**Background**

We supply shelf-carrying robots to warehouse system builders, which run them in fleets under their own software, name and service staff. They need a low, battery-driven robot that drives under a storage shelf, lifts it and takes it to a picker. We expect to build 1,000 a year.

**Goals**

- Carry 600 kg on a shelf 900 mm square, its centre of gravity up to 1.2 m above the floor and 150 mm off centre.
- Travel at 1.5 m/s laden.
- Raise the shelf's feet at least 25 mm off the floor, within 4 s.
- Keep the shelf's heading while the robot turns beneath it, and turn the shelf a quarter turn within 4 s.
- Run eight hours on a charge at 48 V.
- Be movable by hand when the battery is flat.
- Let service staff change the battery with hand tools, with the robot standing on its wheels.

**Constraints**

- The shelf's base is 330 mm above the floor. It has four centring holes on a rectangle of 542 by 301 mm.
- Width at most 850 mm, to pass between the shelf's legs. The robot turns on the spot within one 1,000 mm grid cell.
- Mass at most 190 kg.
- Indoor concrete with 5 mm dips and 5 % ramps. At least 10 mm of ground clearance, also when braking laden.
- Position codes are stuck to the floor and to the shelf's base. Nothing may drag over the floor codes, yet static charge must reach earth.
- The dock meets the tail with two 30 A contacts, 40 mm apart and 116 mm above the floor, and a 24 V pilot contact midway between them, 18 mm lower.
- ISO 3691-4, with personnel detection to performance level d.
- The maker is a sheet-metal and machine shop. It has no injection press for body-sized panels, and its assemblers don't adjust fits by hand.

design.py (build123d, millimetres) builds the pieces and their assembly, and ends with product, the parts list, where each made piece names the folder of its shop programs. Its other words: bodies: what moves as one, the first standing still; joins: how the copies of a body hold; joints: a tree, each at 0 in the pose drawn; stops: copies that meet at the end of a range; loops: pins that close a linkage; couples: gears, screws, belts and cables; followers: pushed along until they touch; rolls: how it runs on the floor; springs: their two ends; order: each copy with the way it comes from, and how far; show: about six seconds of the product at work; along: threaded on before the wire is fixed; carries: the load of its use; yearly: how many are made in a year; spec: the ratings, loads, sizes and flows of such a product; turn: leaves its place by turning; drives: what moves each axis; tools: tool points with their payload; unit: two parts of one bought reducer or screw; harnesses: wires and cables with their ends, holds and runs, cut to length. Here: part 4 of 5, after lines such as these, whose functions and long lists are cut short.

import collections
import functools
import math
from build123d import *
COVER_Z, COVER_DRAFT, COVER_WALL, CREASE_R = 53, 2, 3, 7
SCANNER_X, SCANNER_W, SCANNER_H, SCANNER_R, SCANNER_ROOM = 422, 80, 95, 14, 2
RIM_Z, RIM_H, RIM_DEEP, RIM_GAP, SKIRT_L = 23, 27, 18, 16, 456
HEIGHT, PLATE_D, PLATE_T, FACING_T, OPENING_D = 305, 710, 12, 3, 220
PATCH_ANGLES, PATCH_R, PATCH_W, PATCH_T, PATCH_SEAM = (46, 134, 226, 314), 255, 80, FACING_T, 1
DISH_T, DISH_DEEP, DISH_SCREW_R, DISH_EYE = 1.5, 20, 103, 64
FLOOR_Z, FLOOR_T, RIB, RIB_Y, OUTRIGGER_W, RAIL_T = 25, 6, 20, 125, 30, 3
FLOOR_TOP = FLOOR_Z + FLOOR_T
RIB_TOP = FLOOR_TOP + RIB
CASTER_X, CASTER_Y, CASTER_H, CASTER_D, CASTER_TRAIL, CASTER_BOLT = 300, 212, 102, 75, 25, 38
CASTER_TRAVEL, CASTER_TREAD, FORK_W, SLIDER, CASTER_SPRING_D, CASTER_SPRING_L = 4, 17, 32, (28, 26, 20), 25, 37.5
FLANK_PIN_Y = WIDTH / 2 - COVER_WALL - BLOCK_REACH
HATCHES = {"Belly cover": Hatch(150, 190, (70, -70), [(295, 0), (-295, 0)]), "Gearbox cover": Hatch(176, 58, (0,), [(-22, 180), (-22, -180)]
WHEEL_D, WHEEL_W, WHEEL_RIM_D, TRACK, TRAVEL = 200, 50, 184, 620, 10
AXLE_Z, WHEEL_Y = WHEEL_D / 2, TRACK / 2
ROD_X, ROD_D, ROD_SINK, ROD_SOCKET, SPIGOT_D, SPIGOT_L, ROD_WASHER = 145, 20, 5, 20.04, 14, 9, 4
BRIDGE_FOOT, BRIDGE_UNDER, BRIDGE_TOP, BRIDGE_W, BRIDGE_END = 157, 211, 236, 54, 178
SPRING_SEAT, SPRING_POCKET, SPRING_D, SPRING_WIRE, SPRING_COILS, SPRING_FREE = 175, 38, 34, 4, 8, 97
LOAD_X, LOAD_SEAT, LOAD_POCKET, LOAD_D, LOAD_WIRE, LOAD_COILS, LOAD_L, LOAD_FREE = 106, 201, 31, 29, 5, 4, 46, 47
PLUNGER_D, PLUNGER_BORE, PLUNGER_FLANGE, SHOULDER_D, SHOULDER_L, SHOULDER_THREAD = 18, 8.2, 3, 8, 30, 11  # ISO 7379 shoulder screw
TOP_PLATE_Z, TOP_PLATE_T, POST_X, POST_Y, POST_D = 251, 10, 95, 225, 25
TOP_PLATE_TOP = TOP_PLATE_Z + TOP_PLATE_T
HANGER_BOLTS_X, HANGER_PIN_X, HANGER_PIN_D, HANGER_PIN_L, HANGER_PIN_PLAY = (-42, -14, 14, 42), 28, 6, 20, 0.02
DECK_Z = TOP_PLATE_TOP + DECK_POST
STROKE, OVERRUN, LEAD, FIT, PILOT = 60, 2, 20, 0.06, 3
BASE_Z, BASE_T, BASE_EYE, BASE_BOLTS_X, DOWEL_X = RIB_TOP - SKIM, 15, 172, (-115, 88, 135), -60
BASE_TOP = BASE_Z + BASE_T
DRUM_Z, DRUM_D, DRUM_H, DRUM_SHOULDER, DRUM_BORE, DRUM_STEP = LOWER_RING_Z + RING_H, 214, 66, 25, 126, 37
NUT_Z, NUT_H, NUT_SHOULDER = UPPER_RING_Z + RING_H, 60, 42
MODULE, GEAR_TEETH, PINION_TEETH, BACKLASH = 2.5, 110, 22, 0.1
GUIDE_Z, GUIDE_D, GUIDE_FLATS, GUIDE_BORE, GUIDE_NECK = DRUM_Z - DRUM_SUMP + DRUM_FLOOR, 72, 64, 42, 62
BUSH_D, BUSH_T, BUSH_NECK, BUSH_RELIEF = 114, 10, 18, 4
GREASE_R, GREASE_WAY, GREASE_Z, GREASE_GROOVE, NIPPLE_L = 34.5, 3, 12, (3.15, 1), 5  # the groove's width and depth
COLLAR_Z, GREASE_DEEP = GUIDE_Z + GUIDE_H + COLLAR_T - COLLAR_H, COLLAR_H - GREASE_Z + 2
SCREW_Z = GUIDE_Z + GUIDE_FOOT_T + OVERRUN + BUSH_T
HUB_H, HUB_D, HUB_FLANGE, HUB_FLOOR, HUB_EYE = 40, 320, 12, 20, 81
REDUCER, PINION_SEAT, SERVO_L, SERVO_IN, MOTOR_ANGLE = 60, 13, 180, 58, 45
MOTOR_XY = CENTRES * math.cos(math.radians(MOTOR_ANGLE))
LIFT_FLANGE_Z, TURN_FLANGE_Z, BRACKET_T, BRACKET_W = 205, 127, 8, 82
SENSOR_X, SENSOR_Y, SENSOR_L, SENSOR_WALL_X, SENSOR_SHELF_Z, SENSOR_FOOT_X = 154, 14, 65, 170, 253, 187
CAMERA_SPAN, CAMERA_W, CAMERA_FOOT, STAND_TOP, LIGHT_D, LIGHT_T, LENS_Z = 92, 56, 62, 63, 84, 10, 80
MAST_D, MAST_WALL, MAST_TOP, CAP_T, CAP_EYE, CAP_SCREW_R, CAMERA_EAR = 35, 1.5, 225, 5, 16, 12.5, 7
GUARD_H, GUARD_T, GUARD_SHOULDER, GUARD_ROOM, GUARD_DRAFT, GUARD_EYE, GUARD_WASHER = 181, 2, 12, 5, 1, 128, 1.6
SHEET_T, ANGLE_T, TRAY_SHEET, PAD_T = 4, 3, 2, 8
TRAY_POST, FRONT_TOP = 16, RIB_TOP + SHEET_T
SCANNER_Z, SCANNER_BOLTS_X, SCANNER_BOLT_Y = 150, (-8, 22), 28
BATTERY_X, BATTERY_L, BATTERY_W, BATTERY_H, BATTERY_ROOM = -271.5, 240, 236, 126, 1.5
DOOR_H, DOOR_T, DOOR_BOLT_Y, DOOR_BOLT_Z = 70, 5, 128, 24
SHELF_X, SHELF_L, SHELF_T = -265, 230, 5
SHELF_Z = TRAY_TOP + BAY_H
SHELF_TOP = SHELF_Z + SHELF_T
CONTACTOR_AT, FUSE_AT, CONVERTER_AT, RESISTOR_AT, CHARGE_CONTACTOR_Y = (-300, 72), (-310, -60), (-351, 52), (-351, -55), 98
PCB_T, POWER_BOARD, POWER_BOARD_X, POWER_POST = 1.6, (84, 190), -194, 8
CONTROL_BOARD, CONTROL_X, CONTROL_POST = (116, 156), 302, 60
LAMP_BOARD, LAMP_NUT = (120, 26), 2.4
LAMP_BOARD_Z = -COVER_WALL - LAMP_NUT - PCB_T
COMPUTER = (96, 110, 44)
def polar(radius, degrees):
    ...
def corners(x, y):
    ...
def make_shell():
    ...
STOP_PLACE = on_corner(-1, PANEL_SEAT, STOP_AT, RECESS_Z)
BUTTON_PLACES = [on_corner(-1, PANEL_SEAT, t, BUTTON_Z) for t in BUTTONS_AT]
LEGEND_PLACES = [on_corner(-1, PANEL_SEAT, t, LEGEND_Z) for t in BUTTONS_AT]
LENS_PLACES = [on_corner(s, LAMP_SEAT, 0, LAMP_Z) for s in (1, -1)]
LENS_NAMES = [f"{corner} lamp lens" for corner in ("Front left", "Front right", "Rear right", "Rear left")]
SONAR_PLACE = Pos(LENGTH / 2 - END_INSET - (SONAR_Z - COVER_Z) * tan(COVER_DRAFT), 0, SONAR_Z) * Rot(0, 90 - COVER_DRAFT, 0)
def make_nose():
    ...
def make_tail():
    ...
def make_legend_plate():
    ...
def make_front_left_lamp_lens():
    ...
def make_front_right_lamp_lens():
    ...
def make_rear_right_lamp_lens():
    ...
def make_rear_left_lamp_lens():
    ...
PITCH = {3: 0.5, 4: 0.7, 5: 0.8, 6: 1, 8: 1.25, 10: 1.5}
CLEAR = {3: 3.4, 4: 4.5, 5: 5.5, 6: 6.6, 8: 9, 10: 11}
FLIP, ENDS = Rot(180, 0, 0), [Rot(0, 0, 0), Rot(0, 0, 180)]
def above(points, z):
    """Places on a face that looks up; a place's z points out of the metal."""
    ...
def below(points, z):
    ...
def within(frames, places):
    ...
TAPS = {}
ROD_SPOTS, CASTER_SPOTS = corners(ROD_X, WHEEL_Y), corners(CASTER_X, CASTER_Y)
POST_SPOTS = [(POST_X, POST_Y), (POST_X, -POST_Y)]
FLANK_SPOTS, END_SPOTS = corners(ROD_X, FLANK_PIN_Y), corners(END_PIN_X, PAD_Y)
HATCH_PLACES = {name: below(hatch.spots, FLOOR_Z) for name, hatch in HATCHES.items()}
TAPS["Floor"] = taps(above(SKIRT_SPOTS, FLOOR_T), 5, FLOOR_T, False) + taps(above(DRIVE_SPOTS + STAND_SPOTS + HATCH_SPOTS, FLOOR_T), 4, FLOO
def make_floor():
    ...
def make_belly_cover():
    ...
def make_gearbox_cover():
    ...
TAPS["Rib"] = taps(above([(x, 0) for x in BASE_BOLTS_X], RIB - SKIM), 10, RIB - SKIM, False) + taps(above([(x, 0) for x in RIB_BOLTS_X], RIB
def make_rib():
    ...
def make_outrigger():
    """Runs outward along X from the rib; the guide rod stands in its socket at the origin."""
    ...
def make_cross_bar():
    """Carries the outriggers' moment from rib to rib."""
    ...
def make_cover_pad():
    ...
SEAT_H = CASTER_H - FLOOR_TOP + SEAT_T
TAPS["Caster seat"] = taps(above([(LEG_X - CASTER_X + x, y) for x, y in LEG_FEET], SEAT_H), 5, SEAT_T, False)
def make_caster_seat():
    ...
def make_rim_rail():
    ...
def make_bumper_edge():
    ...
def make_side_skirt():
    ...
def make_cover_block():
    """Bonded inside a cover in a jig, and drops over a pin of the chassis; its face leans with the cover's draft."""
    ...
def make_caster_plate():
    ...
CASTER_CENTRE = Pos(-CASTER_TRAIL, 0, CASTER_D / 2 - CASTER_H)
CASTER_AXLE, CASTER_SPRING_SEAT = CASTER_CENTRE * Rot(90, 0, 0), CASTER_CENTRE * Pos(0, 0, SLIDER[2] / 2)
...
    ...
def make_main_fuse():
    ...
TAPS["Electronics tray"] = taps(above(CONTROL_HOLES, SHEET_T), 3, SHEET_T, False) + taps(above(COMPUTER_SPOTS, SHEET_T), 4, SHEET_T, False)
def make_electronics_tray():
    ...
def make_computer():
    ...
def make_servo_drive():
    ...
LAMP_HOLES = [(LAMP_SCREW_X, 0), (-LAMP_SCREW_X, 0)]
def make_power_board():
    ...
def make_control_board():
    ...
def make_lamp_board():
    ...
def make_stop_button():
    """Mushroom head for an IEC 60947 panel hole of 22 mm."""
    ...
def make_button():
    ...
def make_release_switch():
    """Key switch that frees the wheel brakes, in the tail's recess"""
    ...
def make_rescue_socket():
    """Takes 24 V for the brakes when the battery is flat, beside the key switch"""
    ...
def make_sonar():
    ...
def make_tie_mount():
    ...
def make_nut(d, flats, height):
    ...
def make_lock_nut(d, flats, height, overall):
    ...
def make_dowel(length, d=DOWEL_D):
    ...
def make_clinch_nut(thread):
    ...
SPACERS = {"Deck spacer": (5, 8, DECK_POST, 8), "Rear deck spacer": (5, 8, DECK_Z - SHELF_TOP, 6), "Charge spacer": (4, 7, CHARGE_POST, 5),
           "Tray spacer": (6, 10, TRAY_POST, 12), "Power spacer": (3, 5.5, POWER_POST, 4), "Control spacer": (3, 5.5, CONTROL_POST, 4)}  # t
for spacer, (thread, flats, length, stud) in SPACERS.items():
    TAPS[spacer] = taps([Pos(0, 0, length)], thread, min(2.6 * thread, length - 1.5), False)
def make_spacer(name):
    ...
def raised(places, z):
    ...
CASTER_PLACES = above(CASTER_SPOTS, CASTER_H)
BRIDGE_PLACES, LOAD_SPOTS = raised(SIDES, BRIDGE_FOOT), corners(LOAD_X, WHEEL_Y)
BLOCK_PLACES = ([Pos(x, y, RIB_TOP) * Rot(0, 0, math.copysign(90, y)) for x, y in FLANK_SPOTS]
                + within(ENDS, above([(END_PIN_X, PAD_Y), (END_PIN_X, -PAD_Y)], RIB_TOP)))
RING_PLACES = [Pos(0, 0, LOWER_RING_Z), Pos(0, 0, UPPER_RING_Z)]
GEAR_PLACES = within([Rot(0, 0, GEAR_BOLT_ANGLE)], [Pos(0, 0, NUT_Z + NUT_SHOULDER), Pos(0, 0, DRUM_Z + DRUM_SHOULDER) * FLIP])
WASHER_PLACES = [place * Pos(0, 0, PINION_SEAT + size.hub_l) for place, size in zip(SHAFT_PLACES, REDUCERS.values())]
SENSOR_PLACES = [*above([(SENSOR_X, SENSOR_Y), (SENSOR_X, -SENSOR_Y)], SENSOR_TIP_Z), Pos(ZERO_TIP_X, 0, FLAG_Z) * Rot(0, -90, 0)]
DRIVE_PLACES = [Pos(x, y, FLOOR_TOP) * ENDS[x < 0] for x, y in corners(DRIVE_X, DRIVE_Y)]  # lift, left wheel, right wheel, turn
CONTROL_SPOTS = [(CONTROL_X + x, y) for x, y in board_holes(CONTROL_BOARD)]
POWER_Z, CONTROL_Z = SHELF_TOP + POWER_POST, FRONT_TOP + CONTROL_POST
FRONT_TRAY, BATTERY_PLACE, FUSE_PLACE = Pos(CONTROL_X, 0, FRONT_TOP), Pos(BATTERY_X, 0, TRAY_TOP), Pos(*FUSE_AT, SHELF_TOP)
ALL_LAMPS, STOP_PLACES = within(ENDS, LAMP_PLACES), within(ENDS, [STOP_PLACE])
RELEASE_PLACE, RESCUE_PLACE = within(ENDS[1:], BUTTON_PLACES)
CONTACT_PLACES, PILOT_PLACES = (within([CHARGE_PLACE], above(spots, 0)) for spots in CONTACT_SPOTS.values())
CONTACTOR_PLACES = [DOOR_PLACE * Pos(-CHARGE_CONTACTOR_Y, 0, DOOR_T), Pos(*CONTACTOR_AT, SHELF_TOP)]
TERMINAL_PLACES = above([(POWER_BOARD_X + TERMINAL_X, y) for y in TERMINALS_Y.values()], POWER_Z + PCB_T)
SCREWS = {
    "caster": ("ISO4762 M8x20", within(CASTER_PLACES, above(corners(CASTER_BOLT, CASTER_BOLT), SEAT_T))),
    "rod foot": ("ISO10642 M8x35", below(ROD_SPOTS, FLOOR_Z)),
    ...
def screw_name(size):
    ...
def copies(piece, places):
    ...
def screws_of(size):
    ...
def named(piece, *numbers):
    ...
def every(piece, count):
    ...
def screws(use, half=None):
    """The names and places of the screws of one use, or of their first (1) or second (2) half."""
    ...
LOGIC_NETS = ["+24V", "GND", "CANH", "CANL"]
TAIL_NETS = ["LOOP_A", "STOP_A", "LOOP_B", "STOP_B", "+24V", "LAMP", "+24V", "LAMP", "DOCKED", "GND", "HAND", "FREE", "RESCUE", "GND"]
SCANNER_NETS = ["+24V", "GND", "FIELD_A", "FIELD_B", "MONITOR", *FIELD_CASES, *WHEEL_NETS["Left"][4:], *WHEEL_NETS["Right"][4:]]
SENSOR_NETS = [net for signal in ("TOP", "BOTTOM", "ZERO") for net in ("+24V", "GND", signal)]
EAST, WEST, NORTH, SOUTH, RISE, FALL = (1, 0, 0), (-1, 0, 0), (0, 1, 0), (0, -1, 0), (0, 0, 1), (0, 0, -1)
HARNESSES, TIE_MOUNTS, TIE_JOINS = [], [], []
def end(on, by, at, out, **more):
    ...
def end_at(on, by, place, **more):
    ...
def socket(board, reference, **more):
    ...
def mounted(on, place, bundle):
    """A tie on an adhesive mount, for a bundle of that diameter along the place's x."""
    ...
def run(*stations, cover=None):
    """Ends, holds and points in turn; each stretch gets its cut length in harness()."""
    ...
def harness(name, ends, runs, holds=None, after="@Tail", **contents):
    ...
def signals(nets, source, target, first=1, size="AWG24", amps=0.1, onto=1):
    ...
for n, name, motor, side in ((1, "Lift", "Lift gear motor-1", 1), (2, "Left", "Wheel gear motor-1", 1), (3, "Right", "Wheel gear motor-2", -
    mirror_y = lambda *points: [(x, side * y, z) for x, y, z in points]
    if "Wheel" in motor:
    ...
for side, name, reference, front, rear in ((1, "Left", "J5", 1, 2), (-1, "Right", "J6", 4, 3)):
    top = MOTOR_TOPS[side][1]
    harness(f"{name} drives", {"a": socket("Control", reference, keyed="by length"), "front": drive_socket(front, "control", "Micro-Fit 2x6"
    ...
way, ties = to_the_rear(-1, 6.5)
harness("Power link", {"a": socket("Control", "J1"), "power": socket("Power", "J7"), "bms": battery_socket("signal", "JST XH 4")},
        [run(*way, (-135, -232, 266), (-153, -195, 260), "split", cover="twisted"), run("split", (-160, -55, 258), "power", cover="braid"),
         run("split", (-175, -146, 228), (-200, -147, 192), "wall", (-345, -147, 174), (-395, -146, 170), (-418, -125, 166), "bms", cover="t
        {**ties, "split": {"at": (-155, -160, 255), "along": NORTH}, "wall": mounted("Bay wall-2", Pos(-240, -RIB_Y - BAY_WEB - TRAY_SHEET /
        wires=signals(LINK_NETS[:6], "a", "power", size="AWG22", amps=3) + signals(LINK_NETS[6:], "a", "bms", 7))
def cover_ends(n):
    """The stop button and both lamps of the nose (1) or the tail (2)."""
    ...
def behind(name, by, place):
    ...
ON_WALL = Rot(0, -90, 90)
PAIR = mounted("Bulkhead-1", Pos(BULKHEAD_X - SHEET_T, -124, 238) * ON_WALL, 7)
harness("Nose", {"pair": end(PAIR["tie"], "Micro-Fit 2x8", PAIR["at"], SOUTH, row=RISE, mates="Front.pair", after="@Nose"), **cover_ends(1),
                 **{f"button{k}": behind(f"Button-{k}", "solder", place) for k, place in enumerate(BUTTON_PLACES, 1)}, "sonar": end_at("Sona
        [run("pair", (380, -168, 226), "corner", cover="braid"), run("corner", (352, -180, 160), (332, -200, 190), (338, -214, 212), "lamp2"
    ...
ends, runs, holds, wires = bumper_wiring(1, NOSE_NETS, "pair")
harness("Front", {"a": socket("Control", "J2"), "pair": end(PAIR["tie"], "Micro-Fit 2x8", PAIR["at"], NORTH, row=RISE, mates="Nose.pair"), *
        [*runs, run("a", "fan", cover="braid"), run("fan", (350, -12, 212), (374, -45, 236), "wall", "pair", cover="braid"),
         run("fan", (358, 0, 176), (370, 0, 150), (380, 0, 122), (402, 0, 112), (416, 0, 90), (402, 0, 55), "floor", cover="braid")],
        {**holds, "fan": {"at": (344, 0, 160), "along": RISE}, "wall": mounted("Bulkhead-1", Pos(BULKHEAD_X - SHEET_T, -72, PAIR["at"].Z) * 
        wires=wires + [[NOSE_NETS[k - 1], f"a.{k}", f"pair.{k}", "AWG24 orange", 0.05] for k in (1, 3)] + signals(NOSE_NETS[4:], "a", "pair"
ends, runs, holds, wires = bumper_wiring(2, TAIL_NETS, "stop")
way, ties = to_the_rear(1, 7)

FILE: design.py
harness("Tail", {"a": socket("Control", "J3"), **ends, **cover_ends(2), "key": behind("Release switch-1", "JST PH 5", RELEASE_PLACE), "rescue": behind("Rescue socket-1", "JST XH 2", RESCUE_PLACE),
                 "docked": end("Contactor-1", "JST PH 2", (CONTACTOR_PLACES[0] * Pos(-19, 0, 26)).position, NORTH, row=EAST, keyed="by length")},
        [run("wall1", (-365, -150, 227), (-340, -195, 213), "lamp1", cover="twisted"), run("corner", (-338, 195, 208), "lamp2", cover="twisted"),
         run("corner", (-348, 185, 160), "stop", cover="braid"), *runs, run("wall2", "corner", cover="braid"),
         run(*way, (-138, 230, 264), (-180, 145, 228), "shelf", (-275, 142, 208), (-320, 142, 208), "corner", cover="braid"), run("wall2", "wall1", cover="twisted"),
         run("corner", (-345, 175, 165), (-328, 172, 135), "side", cover="twisted"), run("side", (-415, 160, 114), (-428, 140, 112), "docked", cover="twisted"),
         run("side", (-408, 160, 90), (-412, 125, 60), "sill", (-402, 32, 38), (-394, 12, 38), "floor", cover="twisted"),
         run("corner", (-345, 190, 160), (-328, 230, 142), "key", cover="twisted"), run("corner", (-340, 190, 158), (-312, 250, 140), "rescue", cover="twisted")],
        {**holds, **ties, "corner": {"at": (-362, 160, 190), "along": NORTH},
         **{name: mounted("Rear bulkhead-1", ENDS[1] * Pos(BULKHEAD_X - SHEET_T, y, 244) * ON_WALL, 4) for name, y in (("wall1", 85), ("wall2", -85))},
         "side": mounted("Caster seat-2", Pos(-357, 186, FLOOR_TOP + SEAT_H), 4.5), "sill": mounted("Floor-1", Pos(-414, 70, FLOOR_TOP) * Rot(0, 0, 90), 4),
         "shelf": {"tie": "Power shelf-1", "at": (-240, RIB_Y + 8, SHELF_TOP + 4), "along": EAST}}, "Bumper edge-4",
        wires=wires + [[*wire, "AWG24 orange", 0.05] for wire in (("LOOP_A", "a.1", "key.1"), ("KEY_A", "key.2", "stop.1"), ("LOOP_B", "a.3", "stop.3"))]
        + [wire for name, first, onto in (("lamp1", 5, 1), ("lamp2", 7, 1), ("docked", 9, 1), ("key", 11, 4), ("rescue", 13, 1)) for wire in signals(TAIL_NETS[first - 1:first + 1], "a", name, first, onto=onto)])

harness("Lift sensors", {"a": socket("Control", "J4"), **{f"s{k}": end_at(name, "lead", SENSOR_PLACES[k] * Pos(0, 0, -SENSOR_L) * FLIP)
                                                         for k, name in enumerate(["Top limit sensor-1", *every("Proximity switch", 2)])}},
        [run("a", (250, 0, 166), "fan", cover="braid"), run("fan", (170, 10, 180), "s0", cover="sleeve"), run("fan", (170, -10, 180), "s1", cover="sleeve"), run("fan", (203, 0, 152), "s2", cover="sleeve")],
        {"fan": {"at": (226, 0, 172), "along": EAST}}, wires=[wire for k in range(3) for wire in signals(SENSOR_NETS[3 * k:3 * k + 3], "a", f"s{k}", 3 * k + 1)])


def port(by, x, side):
    return end("Computer-1", by, (CONTROL_X + x, side * COMPUTER[1] / 2, FRONT_TOP + 20), (0, side, 0), row=EAST)


# The small plug is threaded up the mast before either camera is fitted.
for name, side, start, out, way in (("Shelf camera", 1, (0, 0, MAST_TOP), FALL, [(12, 0, 135), (13, 0, 100), (13, 0, 70), (18, 0, 56), (32, 0, 49), (55, 12, 43)]),
                                    ("Floor camera", -1, (*polar(LIGHT_D / 2, -25), CAMERA_Z - LIGHT_T / 2), (*polar(1, -25), 0), [])):
    harness(name, {"a": end(f"{name}-1", "JST GH 5", start, out), "b": port("USB-A", -22, side)},
            [run("a", *way, "eye", (122, side * 62, 46), (168, side * 84, 46), "floor", (238, side * 103, 62), (262, side * 110, 72), "b")],
            {"eye": mounted("Floor-1", Pos(90, side * 42, FLOOR_TOP) * Rot(0, 0, side * 30), 3.5), "floor": mounted("Floor-1", Pos(195, side * 92, FLOOR_TOP) * Rot(0, 0, side * 15), 3.5)},
            after="@mast", cables=[{"kind": "USB cable", "d": 3.5, "from": "a", "to": "b", "amps": 0.4}])
harness("Scanner data", {"a": end("Scanner-1", "lead", (SCANNER_X, SCANNER_W / 2, SCANNER_Z + 14), NORTH), "b": port("RJ45", 10, 1)},
        [run("a", (422, 76, 160), (396, 102, 135), (360, 120, 98), (325, 112, 76), "b")], cables=[{"kind": "Cat6", "d": 4.5, "from": "a", "to": "b"}])
harness("Scanner supply", {"a": socket("Control", "J8"), "b": end("Scanner-1", "lead", (SCANNER_X - SCANNER_W / 2, -20, SCANNER_Z + 32), (-0.8, -0.6, 0))},
        [run("a", (347, -50, 160), (360, -37, 180), "b", cover="sleeve")],
        wires=signals(SCANNER_NETS[:2], "a", "b", size="AWG22", amps=0.3) + signals(SCANNER_NETS[2:], "a", "b", 3, size="AWG26", onto=3))
harness("Computer", {"a": socket("Control", "J7"), "b": port("Micro-Fit 2x2", 16, -1)},
        [run("a", (324, -82, 142), (322, -102, 115), (319, -92, 82), "b", cover="twisted")], wires=signals(LOGIC_NETS, "a", "b", amps=0.6))
harness("Speaker", {"a": socket("Control", "J9"), "b": end_at("Speaker-1", "lead", SPEAKER_PLACE * Pos(0, 0, 26))},
        [run("a", (328, 50, 185), (340, 12, 216), "b", cover="twisted")], wires=signals(["+24V", "VOICE"], "a", "b"))


if __name__ == "__main__":
    assembly = Compound(children=[
        Pos(0, 0, FLOOR_Z) * make_floor(),  # Floor-1
        *copies(make_rib(), above([(0, RIB_Y), (0, -RIB_Y)], FLOOR_TOP)),  # Rib
        *copies(make_outrigger(), [Pos(x, y, FLOOR_TOP) * Rot(0, 0, math.copysign(90, y)) for x, y in ROD_SPOTS]),  # Outrigger
        *copies(make_cross_bar(), above([(ROD_X, 0), (-ROD_X, 0)], FLOOR_TOP)),  # Cross bar
        *copies(make_cover_pad(), above(END_SPOTS, FLOOR_TOP)),  # Cover pad
        *copies(make_caster_seat(), above(CASTER_SPOTS, FLOOR_TOP)),  # Caster seat
        *copies(make_rim_rail(), raised(ENDS, FLOOR_TOP)),  # Rim rail
        *copies(make_bumper_edge(), within(raised(ENDS, RIM_Z + RIM_H / 2), [ENDS[0], FLIP])),  # Bumper edge
        *copies(make_side_skirt(), within(ENDS, [Pos(0, FLANK_PIN_Y, FLOOR_Z) * Rot(0, 0, 90)])),  # Side skirt
        *copies(make_belly_cover(), HATCH_PLACES["Belly cover"]),  # Belly cover
        *copies(make_gearbox_cover(), HATCH_PLACES["Gearbox cover"]),  # Gearbox cover
        *copies(make_caster_plate(), CASTER_PLACES),  # Caster plate
        *copies(make_caster_fork(), CASTER_PLACES),  # Caster fork
        *copies(make_caster_slider(), within(CASTER_PLACES, [CASTER_CENTRE])),  # Caster slider
        *copies(make_caster_spring(), within(CASTER_PLACES, [CASTER_SPRING_SEAT])),  # Caster spring
        *copies(make_caster_buffer(), within(CASTER_PLACES, [CASTER_BUFFER_SEAT])),  # Caster buffer
        *copies(make_caster_wheel(), within(CASTER_PLACES, [CASTER_AXLE])),  # Caster wheel
        *copies(make_lock_nut(8, 13, 6.8, 9.2), within(CASTER_PLACES, below(corners(CASTER_BOLT, CASTER_BOLT), -5))),  # Caster nut
        *copies(make_guide_rod(), above(ROD_SPOTS, RIB_TOP - ROD_SINK)),  # Guide rod
        *copies(make_post(), above(POST_SPOTS, FLOOR_TOP)),  # Post
        *copies(make_rebound_buffer(), above(ROD_SPOTS, RIB_TOP)),  # Rebound buffer
        *copies(make_spring(), above(ROD_SPOTS, SPRING_SEAT)),  # Spring
        *copies(make_load_spring(), above(LOAD_SPOTS, LOAD_SEAT)),  # Load spring
        *copies(make_plunger(), above(LOAD_SPOTS, LOAD_SEAT + LOAD_L)),  # Plunger
        *copies(make_shoulder_screw(), above(LOAD_SPOTS, LOAD_SEAT)),  # Shoulder screw
        *copies(sleeve(23, 8.4, ROD_WASHER), raised(SCREWS["top plate"][1], -ROD_WASHER)),  # Rod washer
        *copies(make_top_plate(), [Pos(0, WHEEL_Y, TOP_PLATE_Z), Pos(0, -WHEEL_Y, TOP_PLATE_TOP) * FLIP]),  # Top plate
        *copies(make_bump_stop(), raised(SIDES, TOP_PLATE_Z)),  # Bump stop
        *copies(make_bridge(), BRIDGE_PLACES),  # Bridge
        *copies(make_linear_bearing(), above(ROD_SPOTS, BRIDGE_FOOT)),  # Linear bearing
        *copies(make_hanger(), HANGER_PLACES),  # Hanger
        *copies(make_dowel(HANGER_PIN_L, HANGER_PIN_D), within(SIDES, above(HANGER_PIN_SPOTS, BRIDGE_UNDER - HANGER_PIN_L / 2))),  # Hanger dowel
        *copies(make_wheel_gear_motor(), GEARBOX_PLACES),  # Wheel gear motor
        *copies(make_wheel_output(), HANGER_PLACES),  # Wheel output
        *copies(make_wheel_hub(), WHEEL_PLACES),  # Wheel hub
        *copies(make_tread(), WHEEL_PLACES),  # Tread
        Pos(0, 0, BASE_Z) * make_lift_base(),  # Lift base-1
        *copies(make_dowel(30), above(DOWEL_SPOTS + FLANK_SPOTS, FLOOR_TOP)),  # Dowel
        *copies(make_dowel(26), above(END_SPOTS, FLOOR_TOP)),  # Cover pin
        *copies(make_outer_ring(), RING_PLACES),  # Bearing outer ring
        *copies(make_inner_ring(), RING_PLACES),  # Bearing inner ring
        Pos(0, 0, DRUM_Z) * make_drum(),  # Drum-1
        *copies(make_gear(), GEAR_PLACES),  # Gear
        Pos(0, 0, GUIDE_Z) * make_guide(),  # Guide-1
        Pos(0, 0, SCREW_Z - BUSH_T) * make_guide_bush(),  # Guide bush-1
        Pos(0, 0, COLLAR_Z) * make_stop_collar(),  # Stop collar-1
        *copies(make_grease_nipple(), raised(NIPPLE_SEATS, COLLAR_Z)),  # Grease nipple
        Pos(0, 0, SCREW_Z) * make_ball_screw(),  # Ball screw-1
        Pos(0, 0, NUT_Z) * make_ball_nut(),  # Ball nut-1
        SERVO_PLACES[0] * make_servo_gear_motor("Lift"),  # Lift gear motor-1
        SERVO_PLACES[1] * make_servo_gear_motor("Turn"),  # Turn gear motor-1
        SHAFT_PLACES[0] * make_servo_shaft("Lift"),  # Lift shaft-1
        SHAFT_PLACES[1] * make_servo_shaft("Turn"),  # Turn shaft-1
        SHAFT_PLACES[0] * Pos(0, 0, PINION_SEAT) * make_pinion(),  # Pinion-1
        SHAFT_PLACES[1] * Pos(0, 0, PINION_SEAT) * make_turn_pinion(),  # Turn pinion-1
        WASHER_PLACES[0] * sleeve(22, CLEAR[5], 2),  # Shaft washer-1
        WASHER_PLACES[1] * sleeve(28, CLEAR[6], 2),  # Turn washer-1
        *copies(make_lift_pillar(), above(PILLAR_SPOTS[:2], BASE_TOP)),  # Lift pillar
        *copies(make_turn_pillar(), above(PILLAR_SPOTS[2:], BASE_TOP)),  # Turn pillar
        Pos(MOTOR_XY, MOTOR_XY, LIFT_FLANGE_Z) * Rot(0, 0, 90) * make_lift_bracket(),  # Lift bracket-1
        Pos(MOTOR_XY, -MOTOR_XY, TURN_FLANGE_Z - BRACKET_T) * Rot(0, 0, -90) * make_turn_bracket(),  # Turn bracket-1
        *copies(sleeve(18, 6.4, GUARD_WASHER), above(GUARD_SPOTS, BASE_TOP + GUARD_T)),  # Guard washer
        Pos(0, 0, BASE_TOP) * make_gear_guard(),  # Gear guard-1
        Pos(0, 0, BASE_TOP) * make_sensor_bracket(),  # Sensor bracket-1
        *copies(make_sensor(), SENSOR_PLACES[:1]),  # Top limit sensor
        *copies(make_sensor(), SENSOR_PLACES[1:]),  # Proximity switch
        *copies(make_nut(12, 17, 4), within([Pos(0, 0, BASE_TOP)], SENSOR_SEATS)),  # Sensor nut
        PLATE_PLACE * Pos(0, 0, -HUB_H) * make_hub(),  # Hub-1
        PLATE_PLACE * make_plate(),  # Plate-1
        PLATE_PLACE * Pos(0, 0, PLATE_T) * make_facing(),  # Facing-1
        *copies(make_patch(), [PLATE_PLACE * Rot(0, 0, a) * Pos(PATCH_R, 0, PLATE_T) for a in PATCH_ANGLES]),  # Patch
        *copies(make_boss(), within([PLATE_PLACE], above(BOSS_SPOTS, PLATE_T))),  # Boss
        PLATE_PLACE * Pos(0, 0, HUB_LIP) * make_dish(),  # Dish-1
        PLATE_PLACE * Pos(0, 0, HUB_LIP + DISH_T - DISH_DEEP) * make_window(),  # Window-1
        Pos(0, 0, FLOOR_TOP) * Rot(0, 0, 90) * make_camera_stand(),  # Camera stand-1
        *copies(make_clinch_nut(4), above(LIGHT_SPOTS, STAND_TOP)),  # Clinch nut
        Pos(0, 0, STAND_TOP) * make_camera_mast(),  # Camera mast-1
        Pos(0, 0, MAST_TOP - CAP_T) * make_mast_cap(),  # Mast cap-1
        Pos(0, 0, CAMERA_Z) * make_floor_camera(),  # Floor camera-1
        Pos(0, 0, MAST_TOP) * make_shelf_camera(),  # Shelf camera-1
        BULKHEAD_PLACE * make_bulkhead(),  # Bulkhead-1
        ENDS[1] * BULKHEAD_PLACE * make_rear_bulkhead(),  # Rear bulkhead-1
        Pos(BULKHEAD_X, 0, SCANNER_Z) * make_scanner_bracket(),  # Scanner bracket-1
        Pos(SCANNER_X, 0, SCANNER_Z) * make_scanner(),  # Scanner-1
        SPEAKER_PLACE * make_speaker(),  # Speaker-1
        DOOR_PLACE * make_battery_door(),  # Battery door-1
        *copies(make_spacer("Charge spacer"), within(ENDS[1:], raised(PORT_SEATS, DOOR_T))),  # Charge spacer
        CHARGE_PLACE * make_charge_block(),  # Charge block-1
        *copies(make_charge_contact(), CONTACT_PLACES),  # Charge contact
        *copies(make_contact_clip("Charge contact"), within(CONTACT_PLACES, [Rot(0, 0, -90) * FLIP])),  # Contact clip
        PILOT_PLACES[0] * make_pilot_contact(),  # Pilot contact-1
        PILOT_PLACES[0] * Rot(0, 0, 90) * FLIP * make_contact_clip("Pilot contact"),  # Pilot clip-1
        *copies(make_spacer("Tray spacer"), above(TRAY_SPOTS, RIB_TOP)),  # Tray spacer
        Pos(BATTERY_X, 0, RIB_TOP + TRAY_POST) * make_battery_tray(),  # Battery tray-1
        BATTERY_PLACE * make_battery(),  # Battery-1
        DOOR_PLACE * Rot(0, 0, 90) * FLIP * make_battery_pad(),  # Battery pad-1
        *copies(make_bay_wall(), BAY_PLACES),  # Bay wall
        Pos(SHELF_X, 0, SHELF_Z) * make_power_shelf(),  # Power shelf-1
        *copies(make_contactor(), CONTACTOR_PLACES),  # Contactor
        FUSE_PLACE * make_main_fuse(),  # Main fuse-1
        Pos(*CONVERTER_AT, SHELF_TOP) * make_converter(),  # Converter-1
        Pos(*RESISTOR_AT, SHELF_TOP) * make_brake_resistor(),  # Brake resistor-1
        *copies(make_power_terminal(), TERMINAL_PLACES),  # Power terminal
        *copies(make_spacer("Power spacer"), above(POWER_SPOTS, SHELF_TOP)),  # Power spacer
        Pos(POWER_BOARD_X, 0, POWER_Z) * make_power_board(),  # Power board-1
        Pos(CONTROL_X, 0, RIB_TOP) * make_electronics_tray(),  # Electronics tray-1
        FRONT_TRAY * make_computer(),  # Computer-1
        *copies(make_spacer("Control spacer"), above(CONTROL_SPOTS, FRONT_TOP)),  # Control spacer
        Pos(CONTROL_X, 0, CONTROL_Z) * make_control_board(),  # Control board-1
        *copies(make_servo_drive(), DRIVE_PLACES),  # Servo drive
        *copies(make_tie_mount(), TIE_MOUNTS),  # Tie mount
        *copies(make_spacer("Deck spacer"), DECK_POSTS["Deck spacer"]),  # Deck spacer
        *copies(make_deck_leg(), LEG_PLACES),  # Deck leg
        *copies(make_clinch_nut(5), within(BAY_PLACES, BAY_NUTS) + within(LEG_PLACES, [LEG_NUT])),  # Clinch nut M5
        *copies(make_spacer("Rear deck spacer"), DECK_POSTS["Rear deck spacer"]),  # Rear deck spacer
        Pos(0, 0, DECK_Z) * make_deck(),  # Deck-1
        ENDS[0] * make_shell(),  # Shell-1
        ENDS[0] * make_nose(),  # Nose-1
        ENDS[1] * make_tail(),  # Tail-1
        *copies(make_cover_block(), BLOCK_PLACES),  # Cover block
        ENDS[0] * LENS_PLACES[0] * make_front_left_lamp_lens(),  # Front left lamp lens-1
        ENDS[0] * LENS_PLACES[1] * make_front_right_lamp_lens(),  # Front right lamp lens-1
        ENDS[1] * LENS_PLACES[0] * make_rear_right_lamp_lens(),  # Rear right lamp lens-1
        ENDS[1] * LENS_PLACES[1] * make_rear_left_lamp_lens(),  # Rear left lamp lens-1
        *copies(make_lamp_board(), raised(ALL_LAMPS, LAMP_BOARD_Z)),  # Lamp board
        *copies(make_nut(3, 5.5, LAMP_NUT), within(ALL_LAMPS, below(LAMP_HOLES, -COVER_WALL))),  # Lamp nut
        *copies(make_lock_nut(3, 5.5, LAMP_NUT, 4), within(ALL_LAMPS, below(LAMP_HOLES, LAMP_BOARD_Z))),  # Lamp lock nut
        *copies(make_stop_button(), STOP_PLACES),  # Stop button
        *copies(make_nut(22, 27, 5), within(STOP_PLACES, below([(0, 0)], -COVER_WALL))),  # Stop nut
        *copies(make_button(), BUTTON_PLACES),  # Button
        *copies(make_legend_plate(), LEGEND_PLACES),  # Legend plate
        RELEASE_PLACE * make_release_switch(),  # Release switch-1
        RESCUE_PLACE * make_rescue_socket(),  # Rescue socket-1
        *copies(make_nut(16, 19, 3), within(within(ENDS, BUTTON_PLACES), below([(0, 0)], -COVER_WALL))),  # Button nut
        SONAR_PLACE * make_sonar(),  # Sonar-1
        SONAR_PLACE * Pos(0, 0, -COVER_WALL) * FLIP * make_nut(18, 22, 4),  # Sonar nut-1
        *screws_of("ISO10642 M5x16"),  # Sunk screw M5x16
        *screws_of("ISO10642 M8x20"),  # Sunk screw M8x20
        *screws_of("ISO10642 M8x35"),  # Sunk screw M8x35
        *screws_of("ISO10642 M10x30"),  # Sunk screw M10x30
        *screws_of("ISO4762 M4x25"),  # Cap screw M4x25
        *screws_of("ISO4762 M5x12"),  # Cap screw M5x12
        *screws_of("ISO4762 M5x16"),  # Cap screw M5x16
        *screws_of("ISO4762 M6x10"),  # Cap screw M6x10
        *screws_of("ISO4762 M6x12"),  # Cap screw M6x12
        *screws_of("ISO4762 M6x16"),  # Cap screw M6x16
        *screws_of("ISO4762 M6x20"),  # Cap screw M6x20
        *screws_of("ISO4762 M6x25"),  # Cap screw M6x25
        *screws_of("ISO4762 M6x30"),  # Cap screw M6x30
        *screws_of("ISO4762 M8x16"),  # Cap screw M8x16
        *screws_of("ISO4762 M8x20"),  # Cap screw M8x20
        *screws_of("ISO4762 M8x25"),  # Cap screw M8x25
        *screws_of("ISO4762 M8x30"),  # Cap screw M8x30
        *screws_of("ISO4762 M8x35"),  # Cap screw M8x35
        *screws_of("ISO4762 M8x45"),  # Cap screw M8x45
        *screws_of("ISO4762 M10x20"),  # Cap screw M10x20
        *screws_of("ISO4762 M10x30"),  # Cap screw M10x30
        *screws_of("ISO7380 M3x6"),  # Button screw M3x6
        *screws_of("ISO7380 M3x8"),  # Button screw M3x8
        *screws_of("ISO7380 M3x12"),  # Button screw M3x12
        *screws_of("ISO7380 M4x8"),  # Button screw M4x8
        *screws_of("ISO7380 M5x8"),  # Button screw M5x8
        *screws_of("ISO7380 M5x10"),  # Button screw M5x10
    ])


# ---------------------------------------------------------------- the product
def thread_list(holes):
    return [{"male": False, "d": d, "pitch": pitch, "from": place.position, "to": (place * Pos(0, 0, -depth)).position} for place, d, depth, blind, pitch in holes]


def axial(male, d, pitch, start, end):
    return {"male": male, "d": d, "pitch": pitch, "from": [0, 0, start], "to": [0, 0, end]}


STEEL, SHEET_STEEL, ALUMINIUM, SHEET_ALUMINIUM, CAST_ALUMINIUM = "mild steel S235", "steel DC01", "aluminium 6061-T6", "aluminium 5052-H32", "aluminium A356"
BLACK, BLUE = "#1c1c1e paint", "#0f94dc paint"
MADE = {
    **dict.fromkeys(["Floor", "Rib", "Outrigger", "Cross bar", "Cover pad", "Caster seat", "Rim rail", "Bulkhead", "Rear bulkhead", "Scanner bracket"], (STEEL, BLACK)),
    **dict.fromkeys(["Lift bracket", "Turn bracket"], ("structural steel S355", "zinc steel")),
    **dict.fromkeys(["Sensor bracket", "Camera mast", "Mast cap", "Electronics tray"], (STEEL, "zinc steel")),
    **dict.fromkeys(["Camera stand", "Battery tray"], (SHEET_STEEL, "zinc steel")),
    **dict.fromkeys([*HATCHES, "Bay wall", "Deck leg"], (SHEET_ALUMINIUM, "aluminium")),
    **dict.fromkeys(["Post", "Top plate", "Hanger", "Lift base", "Lift pillar", "Turn pillar", "Power shelf", "Battery door"], (ALUMINIUM, "aluminium")),
    **dict.fromkeys(["Bridge", "Wheel hub", "Hub", "Drum"], (CAST_ALUMINIUM, "aluminium")),
    **dict.fromkeys(["Gear", "Pinion", "Turn pinion"], ("alloy steel 42CrMo4", "steel")),
    **dict.fromkeys(["Guide bush", "Stop collar"], ("phosphor bronze", "bronze")),
    **dict.fromkeys(["Spring", "Load spring"], ("spring steel", "blackened steel")),
    **dict.fromkeys(["Nose", "Tail", "Gear guard"], ("ABS", "#232325 plastic")),
    "Shell": ("ABS", BLUE), "Legend plate": ("ABS", "white plastic"), "Cover block": ("ABS", "black plastic"), "Dish": ("ABS", "#c9cccb plastic"), "Window": ("acrylic", "clear"),
    **dict.fromkeys(LENS_NAMES, ("PC", "#6a4cff plastic")), "Side skirt": (SHEET_STEEL, "#74797e paint"), "Deck": (SHEET_ALUMINIUM, BLACK),
    "Plate": (ALUMINIUM, BLACK), "Facing": ("rubber NBR", "#57534f rubber"), "Patch": ("rubber NBR", "#625f5d rubber"), "Boss": ("free-cutting steel 11SMnPb30", "blackened steel"),
    "Guide rod": ("hardened shaft steel", "steel"), "Tread": ("TPU", "#5a2420 rubber"),
    "Guide": ("steel C45", "steel"), "Plunger": ("free-cutting steel 11SMnPb30", "zinc steel"), "Battery pad": ("foam", "black rubber"),
    "Charge block": ("acetal (POM)", "black plastic"), "Charge contact": ("copper", "nickel"), "Pilot contact": ("copper", "nickel"),
    **dict.fromkeys(["Power board", "Control board", "Lamp board"], ("FR4", "green plastic")),
}
CASTER = "sprung twin-wheel swivel caster 75 mm, polyurethane, 300 kg, 4 mm of travel on a die spring 25x38 of 346 N/mm, 38 mm free, to a polyurethane buffer"
WHEEL_UNIT = "servo gear motor 48 V 750 W 3000 rpm, right-angle planetary gearbox 20:1 with flange output on tapered rollers for 5 kN radial, wire-saving 2500-line encoder, 24 V 7 W spring brake"
LIFT_UNIT = "servo gear motor 48 V 400 W 3000 rpm, right-angle planetary gearbox 10:1, wire-saving 2500-line encoder, 24 V 7 W spring brake"
TURN_UNIT = LIFT_UNIT.replace("10:1", "50:1 with a 20 mm shaft on tapered rollers for 3.2 kN radial")
ROLLER_RING = "sealed crossed roller bearing 130x205x25.4, bolt circles 145 and 190, drilled to order"
BALL_SCREW = "hollow ball screw 120x20, root 110, bore honed 80 H7, with flanged nut, wipers and 0.2 mm of play, ends and flange machined to order"
BOUGHT = {  # what it is, material, finish, grams
    "Caster plate": (CASTER, "steel", "zinc steel", 400), "Caster fork": (CASTER, "steel", "zinc steel", 560), "Caster wheel": (CASTER, "PA6", "#8c2a22 plastic", 300),

    "Caster slider": (CASTER, "steel", "zinc steel", 85), "Caster spring": (CASTER, "spring steel", "#e0b020 paint", 60), "Caster buffer": (CASTER, "TPU", "black rubber", 1),
    "Wheel gear motor": (WHEEL_UNIT, "aluminium", "#2a2c30 paint", 6100), "Wheel output": (WHEEL_UNIT, "steel", "steel", 1100),
    "Lift gear motor": (LIFT_UNIT, "aluminium", "#2a2c30 paint", 2900), "Lift shaft": (LIFT_UNIT, "steel", "steel", 120),
    "Turn gear motor": (TURN_UNIT, "aluminium", "#2a2c30 paint", 3300), "Turn shaft": (TURN_UNIT, "steel", "steel", 240),
    "Bearing outer ring": (ROLLER_RING, "steel", "steel", 1900), "Bearing inner ring": (ROLLER_RING, "steel", "steel", 1400),
    "Ball screw": (BALL_SCREW, "steel", "steel", 6300), "Ball nut": (BALL_SCREW, "steel", "steel", 5100),
    "Linear bearing": ("flanged linear plain bearing 20x32x80 with two PTFE-lined bronze bushes 25 mm long", "steel", "steel", 330),
    "Shoulder screw": ("socket shoulder screw ISO 7379 8x30, M6", "steel", "blackened steel", 19),
    "Rebound buffer": ("hollow rubber spring 30x20.5x24", "rubber", "black rubber", 11),
    "Bumper edge": ("self-adhesive safety edge 27x18, preformed, normally closed, 24 V", "rubber", "#1b1b1c rubber", 170),
    "Grease nipple": ("funnel grease nipple DIN 3405 A M6x1", "steel", "zinc steel", 2),
    "Shaft washer": ("shaft end washer 5.5x22x2", "steel", "zinc steel", 6), "Turn washer": ("shaft end washer 6.6x28x2", "steel", "zinc steel", 9),
    "Guard washer": ("large washer 6.4x18x1.6, ISO 7093", "steel", "zinc steel", 3), "Rod washer": ("hardened clamping washer 8.4x23x4, DIN 6340", "steel", "blackened steel", 11),
    "Top limit sensor": ("photoelectric sensor M12 with background suppression, 24 V NPN", "brass", "nickel", 25),
    "Proximity switch": ("inductive proximity switch M12, 4 mm on all metals (factor 1), 24 V NPN", "brass", "nickel", 25),
    "Sensor nut": ("sensor lock nut M12x1", "brass", "nickel", 4),
    "Floor camera": ("USB code camera, 60 frames a second, global shutter, 80 degree lens and ring light, JST GH socket, 5 V 2 W", "aluminium", "black paint", 140),
    "Shelf camera": ("USB code camera with ring light, round, JST GH socket, 5 V 2 W", "aluminium", "black paint", 70),
    "Scanner": ("safety laser scanner 80x80x95, PL d, 270 degrees, Ethernet, two field outputs, relay monitoring, fields chosen by two encoder inputs and three case inputs, 24 V 6 W", "aluminium", "#101012 plastic", 800),
    "Speaker": ("voice warning speaker 24 V 3 W", "ABS", "black plastic", 90),
    "Battery": ("lithium NMC battery pack 48 V 36 Ah, 60 A (110 A peak), with BMS protection, thermistor, CAN and a charge port fused at 40 A", "steel", "#3b4450 paint", 13000),
    "Contactor": ("sealed DC contactor 100 A with auxiliary contact, suppressed coil 24 V 5 W", "PA6", "black plastic", 170),
    "Converter": ("potted DC/DC converter, 30 to 75 V in, 24 V 6.3 A out, with overload and overvoltage protection", "aluminium", "aluminium", 230),
    "Brake resistor": ("aluminium-housed brake resistor 2.7 ohm, 100 W on a heat sink, with a built-in thermal switch that opens at 100 C, and four leads", "aluminium", "#b8923a paint", 130),
    "Power terminal": ("solder-in screw terminal M5, 85 A", "brass", "nickel", 5),
    "Main fuse": ("bolt-down strip fuse 70 A 80 V in its holder", "PA6", "#b02a20 plastic", 40),
    "Computer": ("fanless navigation computer 24 V 12 W with gyro, CAN, WiFi and two antennas", "aluminium", "#55585c paint", 550),
    "Servo drive": ("CAN servo drive 48 V 20 A (60 A peak) with 24 V logic, two torque-off inputs, a quick-stop input, 24 V encoder outputs, "
                    "and a brake output that drops with the torque and has a diode-coupled release input", "aluminium", "#24303c paint", 400),
    "Stop button": ("emergency stop button 22 mm, latching 40 mm head, 2 NC, 24 V", "PA6", "#d8281c plastic", 40),
    "Stop nut": ("panel nut M22x1", "PA6", "black plastic", 2),
    "Button": ("metal push button 16 mm, 1 NO, 24 V", "stainless steel", "chrome", 14), "Button nut": ("panel nut M16x1", "brass", "nickel", 3),
    "Release switch": ("key switch 16 mm, two positions, 1 NC and 1 NO, 24 V 2 A", "zinc", "black paint", 22),
    "Rescue socket": ("keyed panel socket 16 mm, 2 pins, 24 V 3 A", "PA6", "black plastic", 8),
    "Sonar": ("ultrasonic obstacle sensor M18, 24 V NPN", "PA6", "#3c3c3e plastic", 20), "Sonar nut": ("panel nut M18x1", "PA6", "black plastic", 1),
    "Tie mount": ("self-adhesive cable tie mount 19x19", "PA6", "white plastic", 1),
    **{name: (f"hexagon spacer M{d}x{length}, male and female", "steel", "zinc steel", round(0.0066 * flats**2 * length)) for name, (d, flats, length, stud) in SPACERS.items()},
}
PIECES = {name: {"folder": name.lower().replace(" ", "_"), "material": material, "finish": finish} for name, (material, finish) in MADE.items()}
PIECES |= {name: dict(zip(("bought", "material", "finish", "grams"), row)) for name, row in BOUGHT.items()}
PIECES |= {screw_name(size): {"bought": size} for size, places in SCREWS.values()}
PIECES |= {"Dowel": {"bought": "ISO2338 8x30"}, "Cover pin": {"bought": "ISO2338 8x26"}, "Bump stop": {"bought": "FOOT 20x5"}, "Contact clip": {"bought": "DIN6799 12"}, "Pilot clip": {"bought": "DIN6799 6"},
           "Caster nut": {"bought": "ISO7040 M8"}, "Lamp nut": {"bought": "ISO4032 M3"}, "Lamp lock nut": {"bought": "ISO10511 M3"},
           "Hanger dowel": {"bought": f"ISO2338 {HANGER_PIN_D}x{HANGER_PIN_L}"}, "Clinch nut": {"bought": "CLINCH M4"}, "Clinch nut M5": {"bought": "CLINCH M5"}}
for piece in PIECES:
    if holes := TAPS.get(piece):
        PIECES[piece]["threads"] = thread_list(holes)
PIECES["Grease nipple"]["threads"] = [axial(True, 6, PITCH[6], 0, -NIPPLE_L)]
PIECES["Shoulder screw"]["threads"] = [axial(True, 6, PITCH[6], 0, -SHOULDER_THREAD)]
for piece, (thread, flats, length, stud) in SPACERS.items():
    PIECES[piece]["threads"].append(axial(True, thread, PITCH[thread], 0, -stud))
for piece, nut, thread, length, height in (("Top limit sensor", "Sensor nut", 12, SENSOR_L, 4), ("Proximity switch", "Sensor nut", 12, SENSOR_L, 4), ("Stop button", "Stop nut", 22, 14, 5),
                                           *[(name, "Button nut", 16, 14, 3) for name in ("Button", "Release switch", "Rescue socket")], ("Sonar", "Sonar nut", 18, 14, 4)):
    PIECES[piece]["threads"], PIECES[nut]["threads"] = [axial(True, thread, 1, 0, -length)], [axial(False, thread, 1, height, 0)]

UP, DOWN, AFT = [0, 0, 1], [0, 0, -1], [-1, 0, 0]
SIDE_NAMES = ((1, "left"), (2, "right"))
CLINCHED = {"Bay wall-1": (1, 2), "Bay wall-2": (3, 4), "Deck leg-1": (5,), "Deck leg-2": (6,)}
SERVO_NAMES = ((1, "Lift", "Pinion-1", "Shaft washer-1"), (2, "Turn", "Turn pinion-1", "Turn washer-1"))


def outward(place, way=1):
    return [round(way * v, 6) for v in Plane(place).z_dir]


def put(names, way=UP, travel=300):
    return {"put": [names] if isinstance(names, str) else list(names), "from": way, "travel": travel}


def fasten(use, half=None):
    """One step for each direction in which the screws of a use go in."""
    ways = {}
    for name, place in screws(use, half).items():
        ways.setdefault(tuple(outward(place)), []).append(name)
    return [put(names, list(way), int(SCREWS[use][0].split("x")[1]) + 12) for way, names in ways.items()]


def group(name, *steps):
    return {"group": name, "steps": list(steps)}


def stick_mounts(host):
    return [put(join[0], outward(place), 25) for place, join in zip(TIE_MOUNTS, TIE_JOINS) if host in join[1]]


def drive_unit(n, side):
    out, back = outward(WHEEL_PLACES[n - 1]), outward(WHEEL_PLACES[n - 1], -1)
    return [group(f"{side} wheel", put(f"Wheel hub-{n}"), {"put": [f"Tread-{n}"], "in_place": "poured"}),
            group(f"{side} hanger", put(f"Hanger-{n}"), put(named("Hanger dowel", 2 * n - 1, 2 * n))),
            group(f"{side} drive", put(f"Bridge-{n}"), put(named("Linear bearing", 2 * n - 1, 2 * n), DOWN), *fasten("linear bearing", n), put(f"@{side} hanger", DOWN), *fasten("hanger", n),
                  put([f"Wheel gear motor-{n}", f"Wheel output-{n}"], back), *fasten("gearbox", n), put(f"@{side} wheel", out), *fasten("wheel", n)),
            put(f"@{side} drive"), *[put(named(piece, 2 * n - 1, 2 * n)) for piece in ("Load spring", "Plunger", "Shoulder screw", "Spring")],
            group(f"{side} top", put(f"Top plate-{n}"), put(f"Bump stop-{n}", DOWN)), put(f"@{side} top"),
            put(named("Rod washer", 3 * n - 2, 3 * n - 1, 3 * n)), *fasten("top plate", n)]


def servo_unit(n, name, wheel, washer):
    out, back = outward(SERVO_PLACES[n - 1]), outward(SERVO_PLACES[n - 1], -1)
    return [group(f"{name} motor", put(f"{name} bracket-1"), put([f"{name} gear motor-1", f"{name} shaft-1"], back), *fasten("reducer", n),
                  put(wheel, out, 100), put(washer, out, 100), *fasten(f"{name.lower()} pinion")),
            {"put": [f"@{name} motor"], "path": [[0, 0, PILOT + 0.5], [5, 5 * out[2], 0], [55, 0, 0], [0, 0, 300]]}, *fasten("bracket", n)]


def bonded_blocks(*numbers):
    return [put(f"Cover block-{n}", [-round(v) for v in Plane(BLOCK_PLACES[n - 1]).x_dir], 250) for n in numbers]


def with_nuts(sheet):
    """A bent piece gets its clinch nuts at the press before it goes in."""
    name = f"{sheet} with nuts"
    return [group(name, put(sheet), put(named("Clinch nut M5", *CLINCHED[sheet]), DOWN, 20), *stick_mounts(sheet)), put(f"@{name}")]


def through_panel(name, nut, place):
    return [put(name, outward(place), 80), put(nut, outward(place, -1), 80)]


def end_group(n, name, *more):
    steps = [put(f"{name}-1"), *bonded_blocks(2 * n + 3, 2 * n + 4), *through_panel(f"Stop button-{n}", f"Stop nut-{n}", STOP_PLACES[n - 1]), *more]
    lamps = [(k, ALL_LAMPS[k - 1]) for k in (2 * n - 1, 2 * n)]
    steps += fasten("lamp", n)  # the first nuts make studs of these screws before the board goes on
    for k, place in lamps:
        steps += [put(named("Lamp nut", 2 * k - 1, 2 * k), outward(place, -1), 30), put(f"Lamp board-{k}", outward(place, -1), 60),
                  put(named("Lamp lock nut", 2 * k - 1, 2 * k), outward(place, -1), 30), put(f"{LENS_NAMES[k - 1]}-1", outward(place), 80)]
    return [group(name, *steps), {"put": [f"@{name}"], "path": [[0, 0, 6.5], [300 * (3 - 2 * n), 0, 0]]}]


ORDER = [
    put("Floor-1"), put(every("Rib", 2)), put(every("Outrigger", 4)), put(every("Cross bar", 2)), put(every("Cover pad", 4)), put(every("Caster seat", 4)), put(every("Rim rail", 2)),
    put(every("Dowel", 6) + every("Cover pin", 4)),
    *[put([f"Caster {part}-{n}" for part in ("plate", "fork", "slider", "spring", "buffer", "wheel")], DOWN, 120) for n in (1, 2, 3, 4)], *fasten("caster"),
    *[{"put": [name for k, name in enumerate(every("Caster nut", 16)) if corners(1, 1)[k % 4][1] == side], "path": [[0, 0, -12], [0, 6 * side, 0], [0, 0, -120]]} for side in (1, -1)],
    put(every("Guide rod", 4) + every("Post", 2)), *fasten("rod foot"), *fasten("post foot"), put(every("Rebound buffer", 4)),
    *drive_unit(*SIDE_NAMES[0]), *drive_unit(*SIDE_NAMES[1]),
    *stick_mounts("Floor"), *stick_mounts("Caster seat"),
    group("mast", put("Camera stand-1"), put("Camera mast-1"), put("Mast cap-1"), put(every("Clinch nut", 4))),
    put("@mast"), *fasten("stand"),
    group("drum", put("Drum-1"), put("Gear-2", DOWN), *fasten("gear", 2), *fasten("flag"), put("Guide-1"), *fasten("guide")),
    group("screw", put(["Ball screw-1", "Ball nut-1"]), put(["Bearing outer ring-2", "Bearing inner ring-2"], DOWN), *fasten("inner ring", 2), put("Guide bush-1", DOWN), *fasten("bush")),
    group("collar", put("Stop collar-1"), put(every("Grease nipple", 2), UP, 20)),
    group("lift unit", put("Lift base-1"), put(every("Lift pillar", 2) + every("Turn pillar", 2)), *fasten("pillar"),
          put(["Bearing outer ring-1", "Bearing inner ring-1"]), *fasten("outer ring", 1), put("@drum"), *fasten("inner ring", 1),
          put("@screw"), put("@collar"), *fasten("collar"), *fasten("outer ring", 2), put("Gear-1"), *fasten("gear", 1)),
    put("@lift unit"), *fasten("base"),
    put("Electronics tray-1"), *fasten("tray"), *servo_unit(*SERVO_NAMES[0]), *servo_unit(*SERVO_NAMES[1]), *stick_mounts("gear motor"),
    put("Gear guard-1"), put(every("Guard washer", 4)), *fasten("guard"),
    group("sensors", put("Sensor bracket-1"), put(["Top limit sensor-1", "Proximity switch-1"]), put(named("Sensor nut", 1, 2)), put("Proximity switch-2", [-1, 0, 0]), put("Sensor nut-3", [-1, 0, 0])),
    put("@sensors", [1, 0, 0]), *fasten("sensor bracket"),
    put(every("Servo drive", 4)), *fasten("drive"),
    group("scanner", put("Scanner bracket-1"), put("Scanner-1"), *fasten("scanner")),
    put(["Bulkhead-1", "Rear bulkhead-1"]), *fasten("bulkhead"), put("@scanner", [1, 0, 0]), *fasten("scanner bracket"), put("Speaker-1"), *fasten("speaker"), *stick_mounts("Bulkhead"), *stick_mounts("Rear bulkhead"),
    put("Computer-1"), *fasten("computer"), put(every("Control spacer", 6)), put("Control board-1"), *fasten("control board"),
    put(every("Tray spacer", 4)), put("Battery tray-1"), *with_nuts("Bay wall-1"), *with_nuts("Bay wall-2"), *fasten("bay wall"),
    group("power board", put("Power board-1"), put(every("Power terminal", 3))),
    group("shelf", put("Power shelf-1"), put(every("Power spacer", 6)), put(["Contactor-2", "Main fuse-1", "Converter-1", "Brake resistor-1"]), *fasten("switchgear"),
          *stick_mounts("Power shelf"), put("@power board"), *fasten("power board"), *fasten("switch pole")),
    put("@shelf"), *fasten("shelf"), put("Battery-1", AFT, 360),
    group("charging", put("Charge block-1"), put([*every("Charge contact", 2), "Pilot contact-1"], AFT), put(every("Contact clip", 2), UP, 40), put("Pilot clip-1", DOWN, 40),
          *fasten("contact"), *fasten("pilot")),
    group("door", put("Battery door-1"), put("Battery pad-1", [1, 0, 0]), put([*every("Charge spacer", 4), "Contactor-1"], AFT), *fasten("charge contactor"),
          put("@charging", AFT), *fasten("charge block"), *fasten("charge pole")),
    put("@door", AFT), *fasten("door"),
    put(named("Bumper edge", 1, 2), [1, 0, 0]), put(named("Bumper edge", 3, 4), [-1, 0, 0]), put(every("Side skirt", 2), DOWN), *fasten("skirt"),
    *[put(every(name, 2), DOWN) for name in HATCHES], *fasten("hatch"),
    *end_group(1, "Nose", *through_panel("Sonar-1", "Sonar nut-1", SONAR_PLACE), *through_panel(every("Button", 2), every("Button nut", 2), STOP_PLACE),
               put(every("Legend plate", 2), outward(STOP_PLACE), 80), *stick_mounts("Nose")),
    *end_group(2, "Tail", *through_panel(["Release switch-1", "Rescue socket-1"], named("Button nut", 3, 4), RELEASE_PLACE)), *fasten("slot"),
    *with_nuts("Deck leg-1"), *with_nuts("Deck leg-2"), *fasten("deck leg"),
    put("Hub-1"), *fasten("hub"), *[put(every(name, len(places))) for name, places in DECK_POSTS.items()], put("Deck-1"), *fasten("deck"),
    group("Shell", put("Shell-1"), *bonded_blocks(1, 2, 3, 4)), put("@Shell"), *fasten("brow"),
    group("plate", put("Plate-1"), put("Facing-1"), put(every("Patch", 4)), put(every("Boss", 4)), *fasten("boss")), put("@plate"), *fasten("plate"),
    put("Shelf camera-1"), *fasten("shelf camera"), put("Floor camera-1", DOWN, 120), *fasten("floor camera"),
    put("Dish-1"), *fasten("dish"), put("Window-1"),
]


def carrier(y):
    return "left carrier" if y > 0 else "right carrier"


BODIES = {"frame": ["Floor-1"]}
JOINTS = []
for n, side in SIDE_NAMES:
    axle = WHEEL_PLACES[n - 1].position
    BODIES[f"{side} carrier"] = [f"Bridge-{n}", f"Hanger-{n}", f"Wheel gear motor-{n}", *[name for piece in ("Linear bearing", "Shoulder screw", "Hanger dowel") for name in named(piece, 2 * n - 1, 2 * n)],
                                 *screws("linear bearing", n), *screws("hanger", n), *screws("gearbox", n)]
    BODIES[f"{side} wheel"] = [f"Wheel output-{n}", f"Wheel hub-{n}", f"Tread-{n}", *screws("wheel", n)]
    JOINTS += [{"name": f"{side} suspension", "type": "slide", "on": "frame", "moves": f"{side} carrier", "at": axle, "axis": UP, "range": [-TRAVEL, TRAVEL]},
               {"name": f"{side} wheel", "type": "hinge", "on": f"{side} carrier", "moves": f"{side} wheel", "at": axle, "axis": [0, 1, 0]}]
for n, (x, y) in enumerate(LOAD_SPOTS, 1):
    BODIES[f"plunger {n}"] = [f"Plunger-{n}", f"Load spring-{n}"]
    JOINTS.append({"name": f"plunger {n}", "type": "slide", "on": carrier(y), "moves": f"plunger {n}", "at": [x, y, LOAD_SEAT + SHOULDER_L], "axis": UP, "range": [-TRAVEL, 0]})
for n, place in enumerate(CASTER_PLACES, 1):
    axle = (place * CASTER_CENTRE).position
    BODIES |= {f"caster fork {n}": [f"Caster fork-{n}", f"Caster spring-{n}", f"Caster buffer-{n}"], f"caster slider {n}": [f"Caster slider-{n}"], f"caster wheel {n}": [f"Caster wheel-{n}"]}
    JOINTS += [{"name": f"swivel {n}", "type": "hinge", "on": "frame", "moves": f"caster fork {n}", "at": place.position, "axis": UP},
               {"name": f"caster spring {n}", "type": "slide", "on": f"caster fork {n}", "moves": f"caster slider {n}", "at": axle, "axis": UP, "range": [0, CASTER_TRAVEL]},
               {"name": f"caster {n}", "type": "hinge", "on": f"caster slider {n}", "moves": f"caster wheel {n}", "at": axle, "axis": [0, 1, 0]}]
BODIES["drum"] = ["Drum-1", "Bearing inner ring-1", "Bearing outer ring-2", "Gear-2", "Guide-1", "Stop collar-1", *every("Grease nipple", 2),
                  *screws("inner ring", 1), *screws("outer ring", 2), *screws("gear", 2), *screws("guide"), *screws("collar"), *screws("flag")]
BODIES["nut"] = ["Ball nut-1", "Bearing inner ring-2", *screws("inner ring", 2), *screws("gear", 1)]
BODIES["nut gear"] = ["Gear-1"]
BODIES["plate"] = ["Plate-1", "Ball screw-1", "Guide bush-1", "Hub-1", "Facing-1", "Dish-1", "Window-1", *every("Patch", 4), *every("Boss", 4),
                   *screws("bush"), *screws("hub"), *screws("plate"), *screws("boss"), *screws("dish")]
JOINTS += [{"name": "turn", "type": "hinge", "on": "frame", "moves": "drum", "at": [0, 0, DRUM_Z], "axis": UP},
           {"name": "lift", "type": "slide", "on": "drum", "moves": "plate", "at": [0, 0, SCREW_Z], "axis": UP, "range": [-OVERRUN, STROKE + OVERRUN]},
           {"name": "nut", "type": "hinge", "on": "drum", "moves": "nut", "at": [0, 0, NUT_Z], "axis": UP},
           {"name": "nut gear", "type": "hinge", "on": "frame", "moves": "nut gear", "at": GEAR_PLACES[0].position, "axis": UP}]
for n, name, wheel, washer in SERVO_NAMES:
    body = f"{name.lower()} pinion"
    BODIES[body] = [f"{name} shaft-1", wheel, washer, *screws(body)]
    JOINTS.append({"name": body, "type": "hinge", "on": "frame", "moves": body, "at": SERVO_PLACES[n - 1].position, "axis": UP})
SPUR = -GEAR_TEETH / PINION_TEETH
PAYLOAD = 600

product = {
    "name": "Shelf-carrying warehouse robot, 600 kg",
    "yearly": 1000,
    "pieces": PIECES,
    "bodies": BODIES,

    "joins": [
        # MIG fillet welds
        *[[name, "Floor-1", "weld"] for name in every("Rib", 2) + every("Outrigger", 4) + every("Cross bar", 2) + every("Cover pad", 4) + every("Caster seat", 4) + every("Rim rail", 2)],
        *[[f"Outrigger-{n}", f"Rib-{(n + 1) // 2}", "weld"] for n in (1, 2, 3, 4)], *[[bar, rib, "weld"] for bar in every("Cross bar", 2) for rib in every("Rib", 2)],
        ["Camera mast-1", "Camera stand-1", "weld"], ["Mast cap-1", "Camera mast-1", "weld"],
        *[[f"{a}-{n}", f"{b}-{n}", how] for n in (1, 2) for a, b, how in (("Dowel", "Rib", "press"), ("Tread", "Wheel hub", "overmould"), ("Bump stop", "Top plate", "glue"))],
        *[[f"Rebound buffer-{n}", f"Outrigger-{n}", "glue"] for n in (1, 2, 3, 4)],
        *[[f"Bumper edge-{n}", f"Rim rail-{(n + 1) // 2}", "glue"] for n in (1, 2, 3, 4)],
        *[[f"Cover block-{n}", cover, "glue"] for n, cover in enumerate(["Shell-1"] * 4 + ["Nose-1"] * 2 + ["Tail-1"] * 2, 1)],
        *[join for n in (1, 2, 3, 4) for join in ([f"Dowel-{n + 2}", f"Outrigger-{n}", "press"], [f"Cover pin-{n}", f"Cover pad-{n}", "press"])],
        *[join for n in (1, 2, 3, 4) for join in ([f"Hanger dowel-{n}", f"Hanger-{(n + 1) // 2}", "press"], [f"Clinch nut-{n}", "Camera stand-1", "press"])],
        *[[f"Clinch nut M5-{n}", sheet, "press"] for sheet, nuts in CLINCHED.items() for n in nuts],
        *[[name, "Nose-1", "glue"] for name in every("Legend plate", 2)],
        *[[f"{lens}-1", cover, "glue"] for lens, cover in zip(LENS_NAMES, ["Nose-1"] * 2 + ["Tail-1"] * 2)],
        *[[name, "Plate-1", "glue"] for name in ("Facing-1", *every("Patch", 4))],
        *[[name, "Charge block-1", "press"] for name in (*every("Charge contact", 2), "Pilot contact-1")],
        *[[name, "Power board-1", "solder"] for name in every("Power terminal", 3)],
        ["Window-1", "Dish-1", "glue"], ["Battery pad-1", "Battery door-1", "glue"], *TIE_JOINS,
    ],
    "joints": JOINTS,
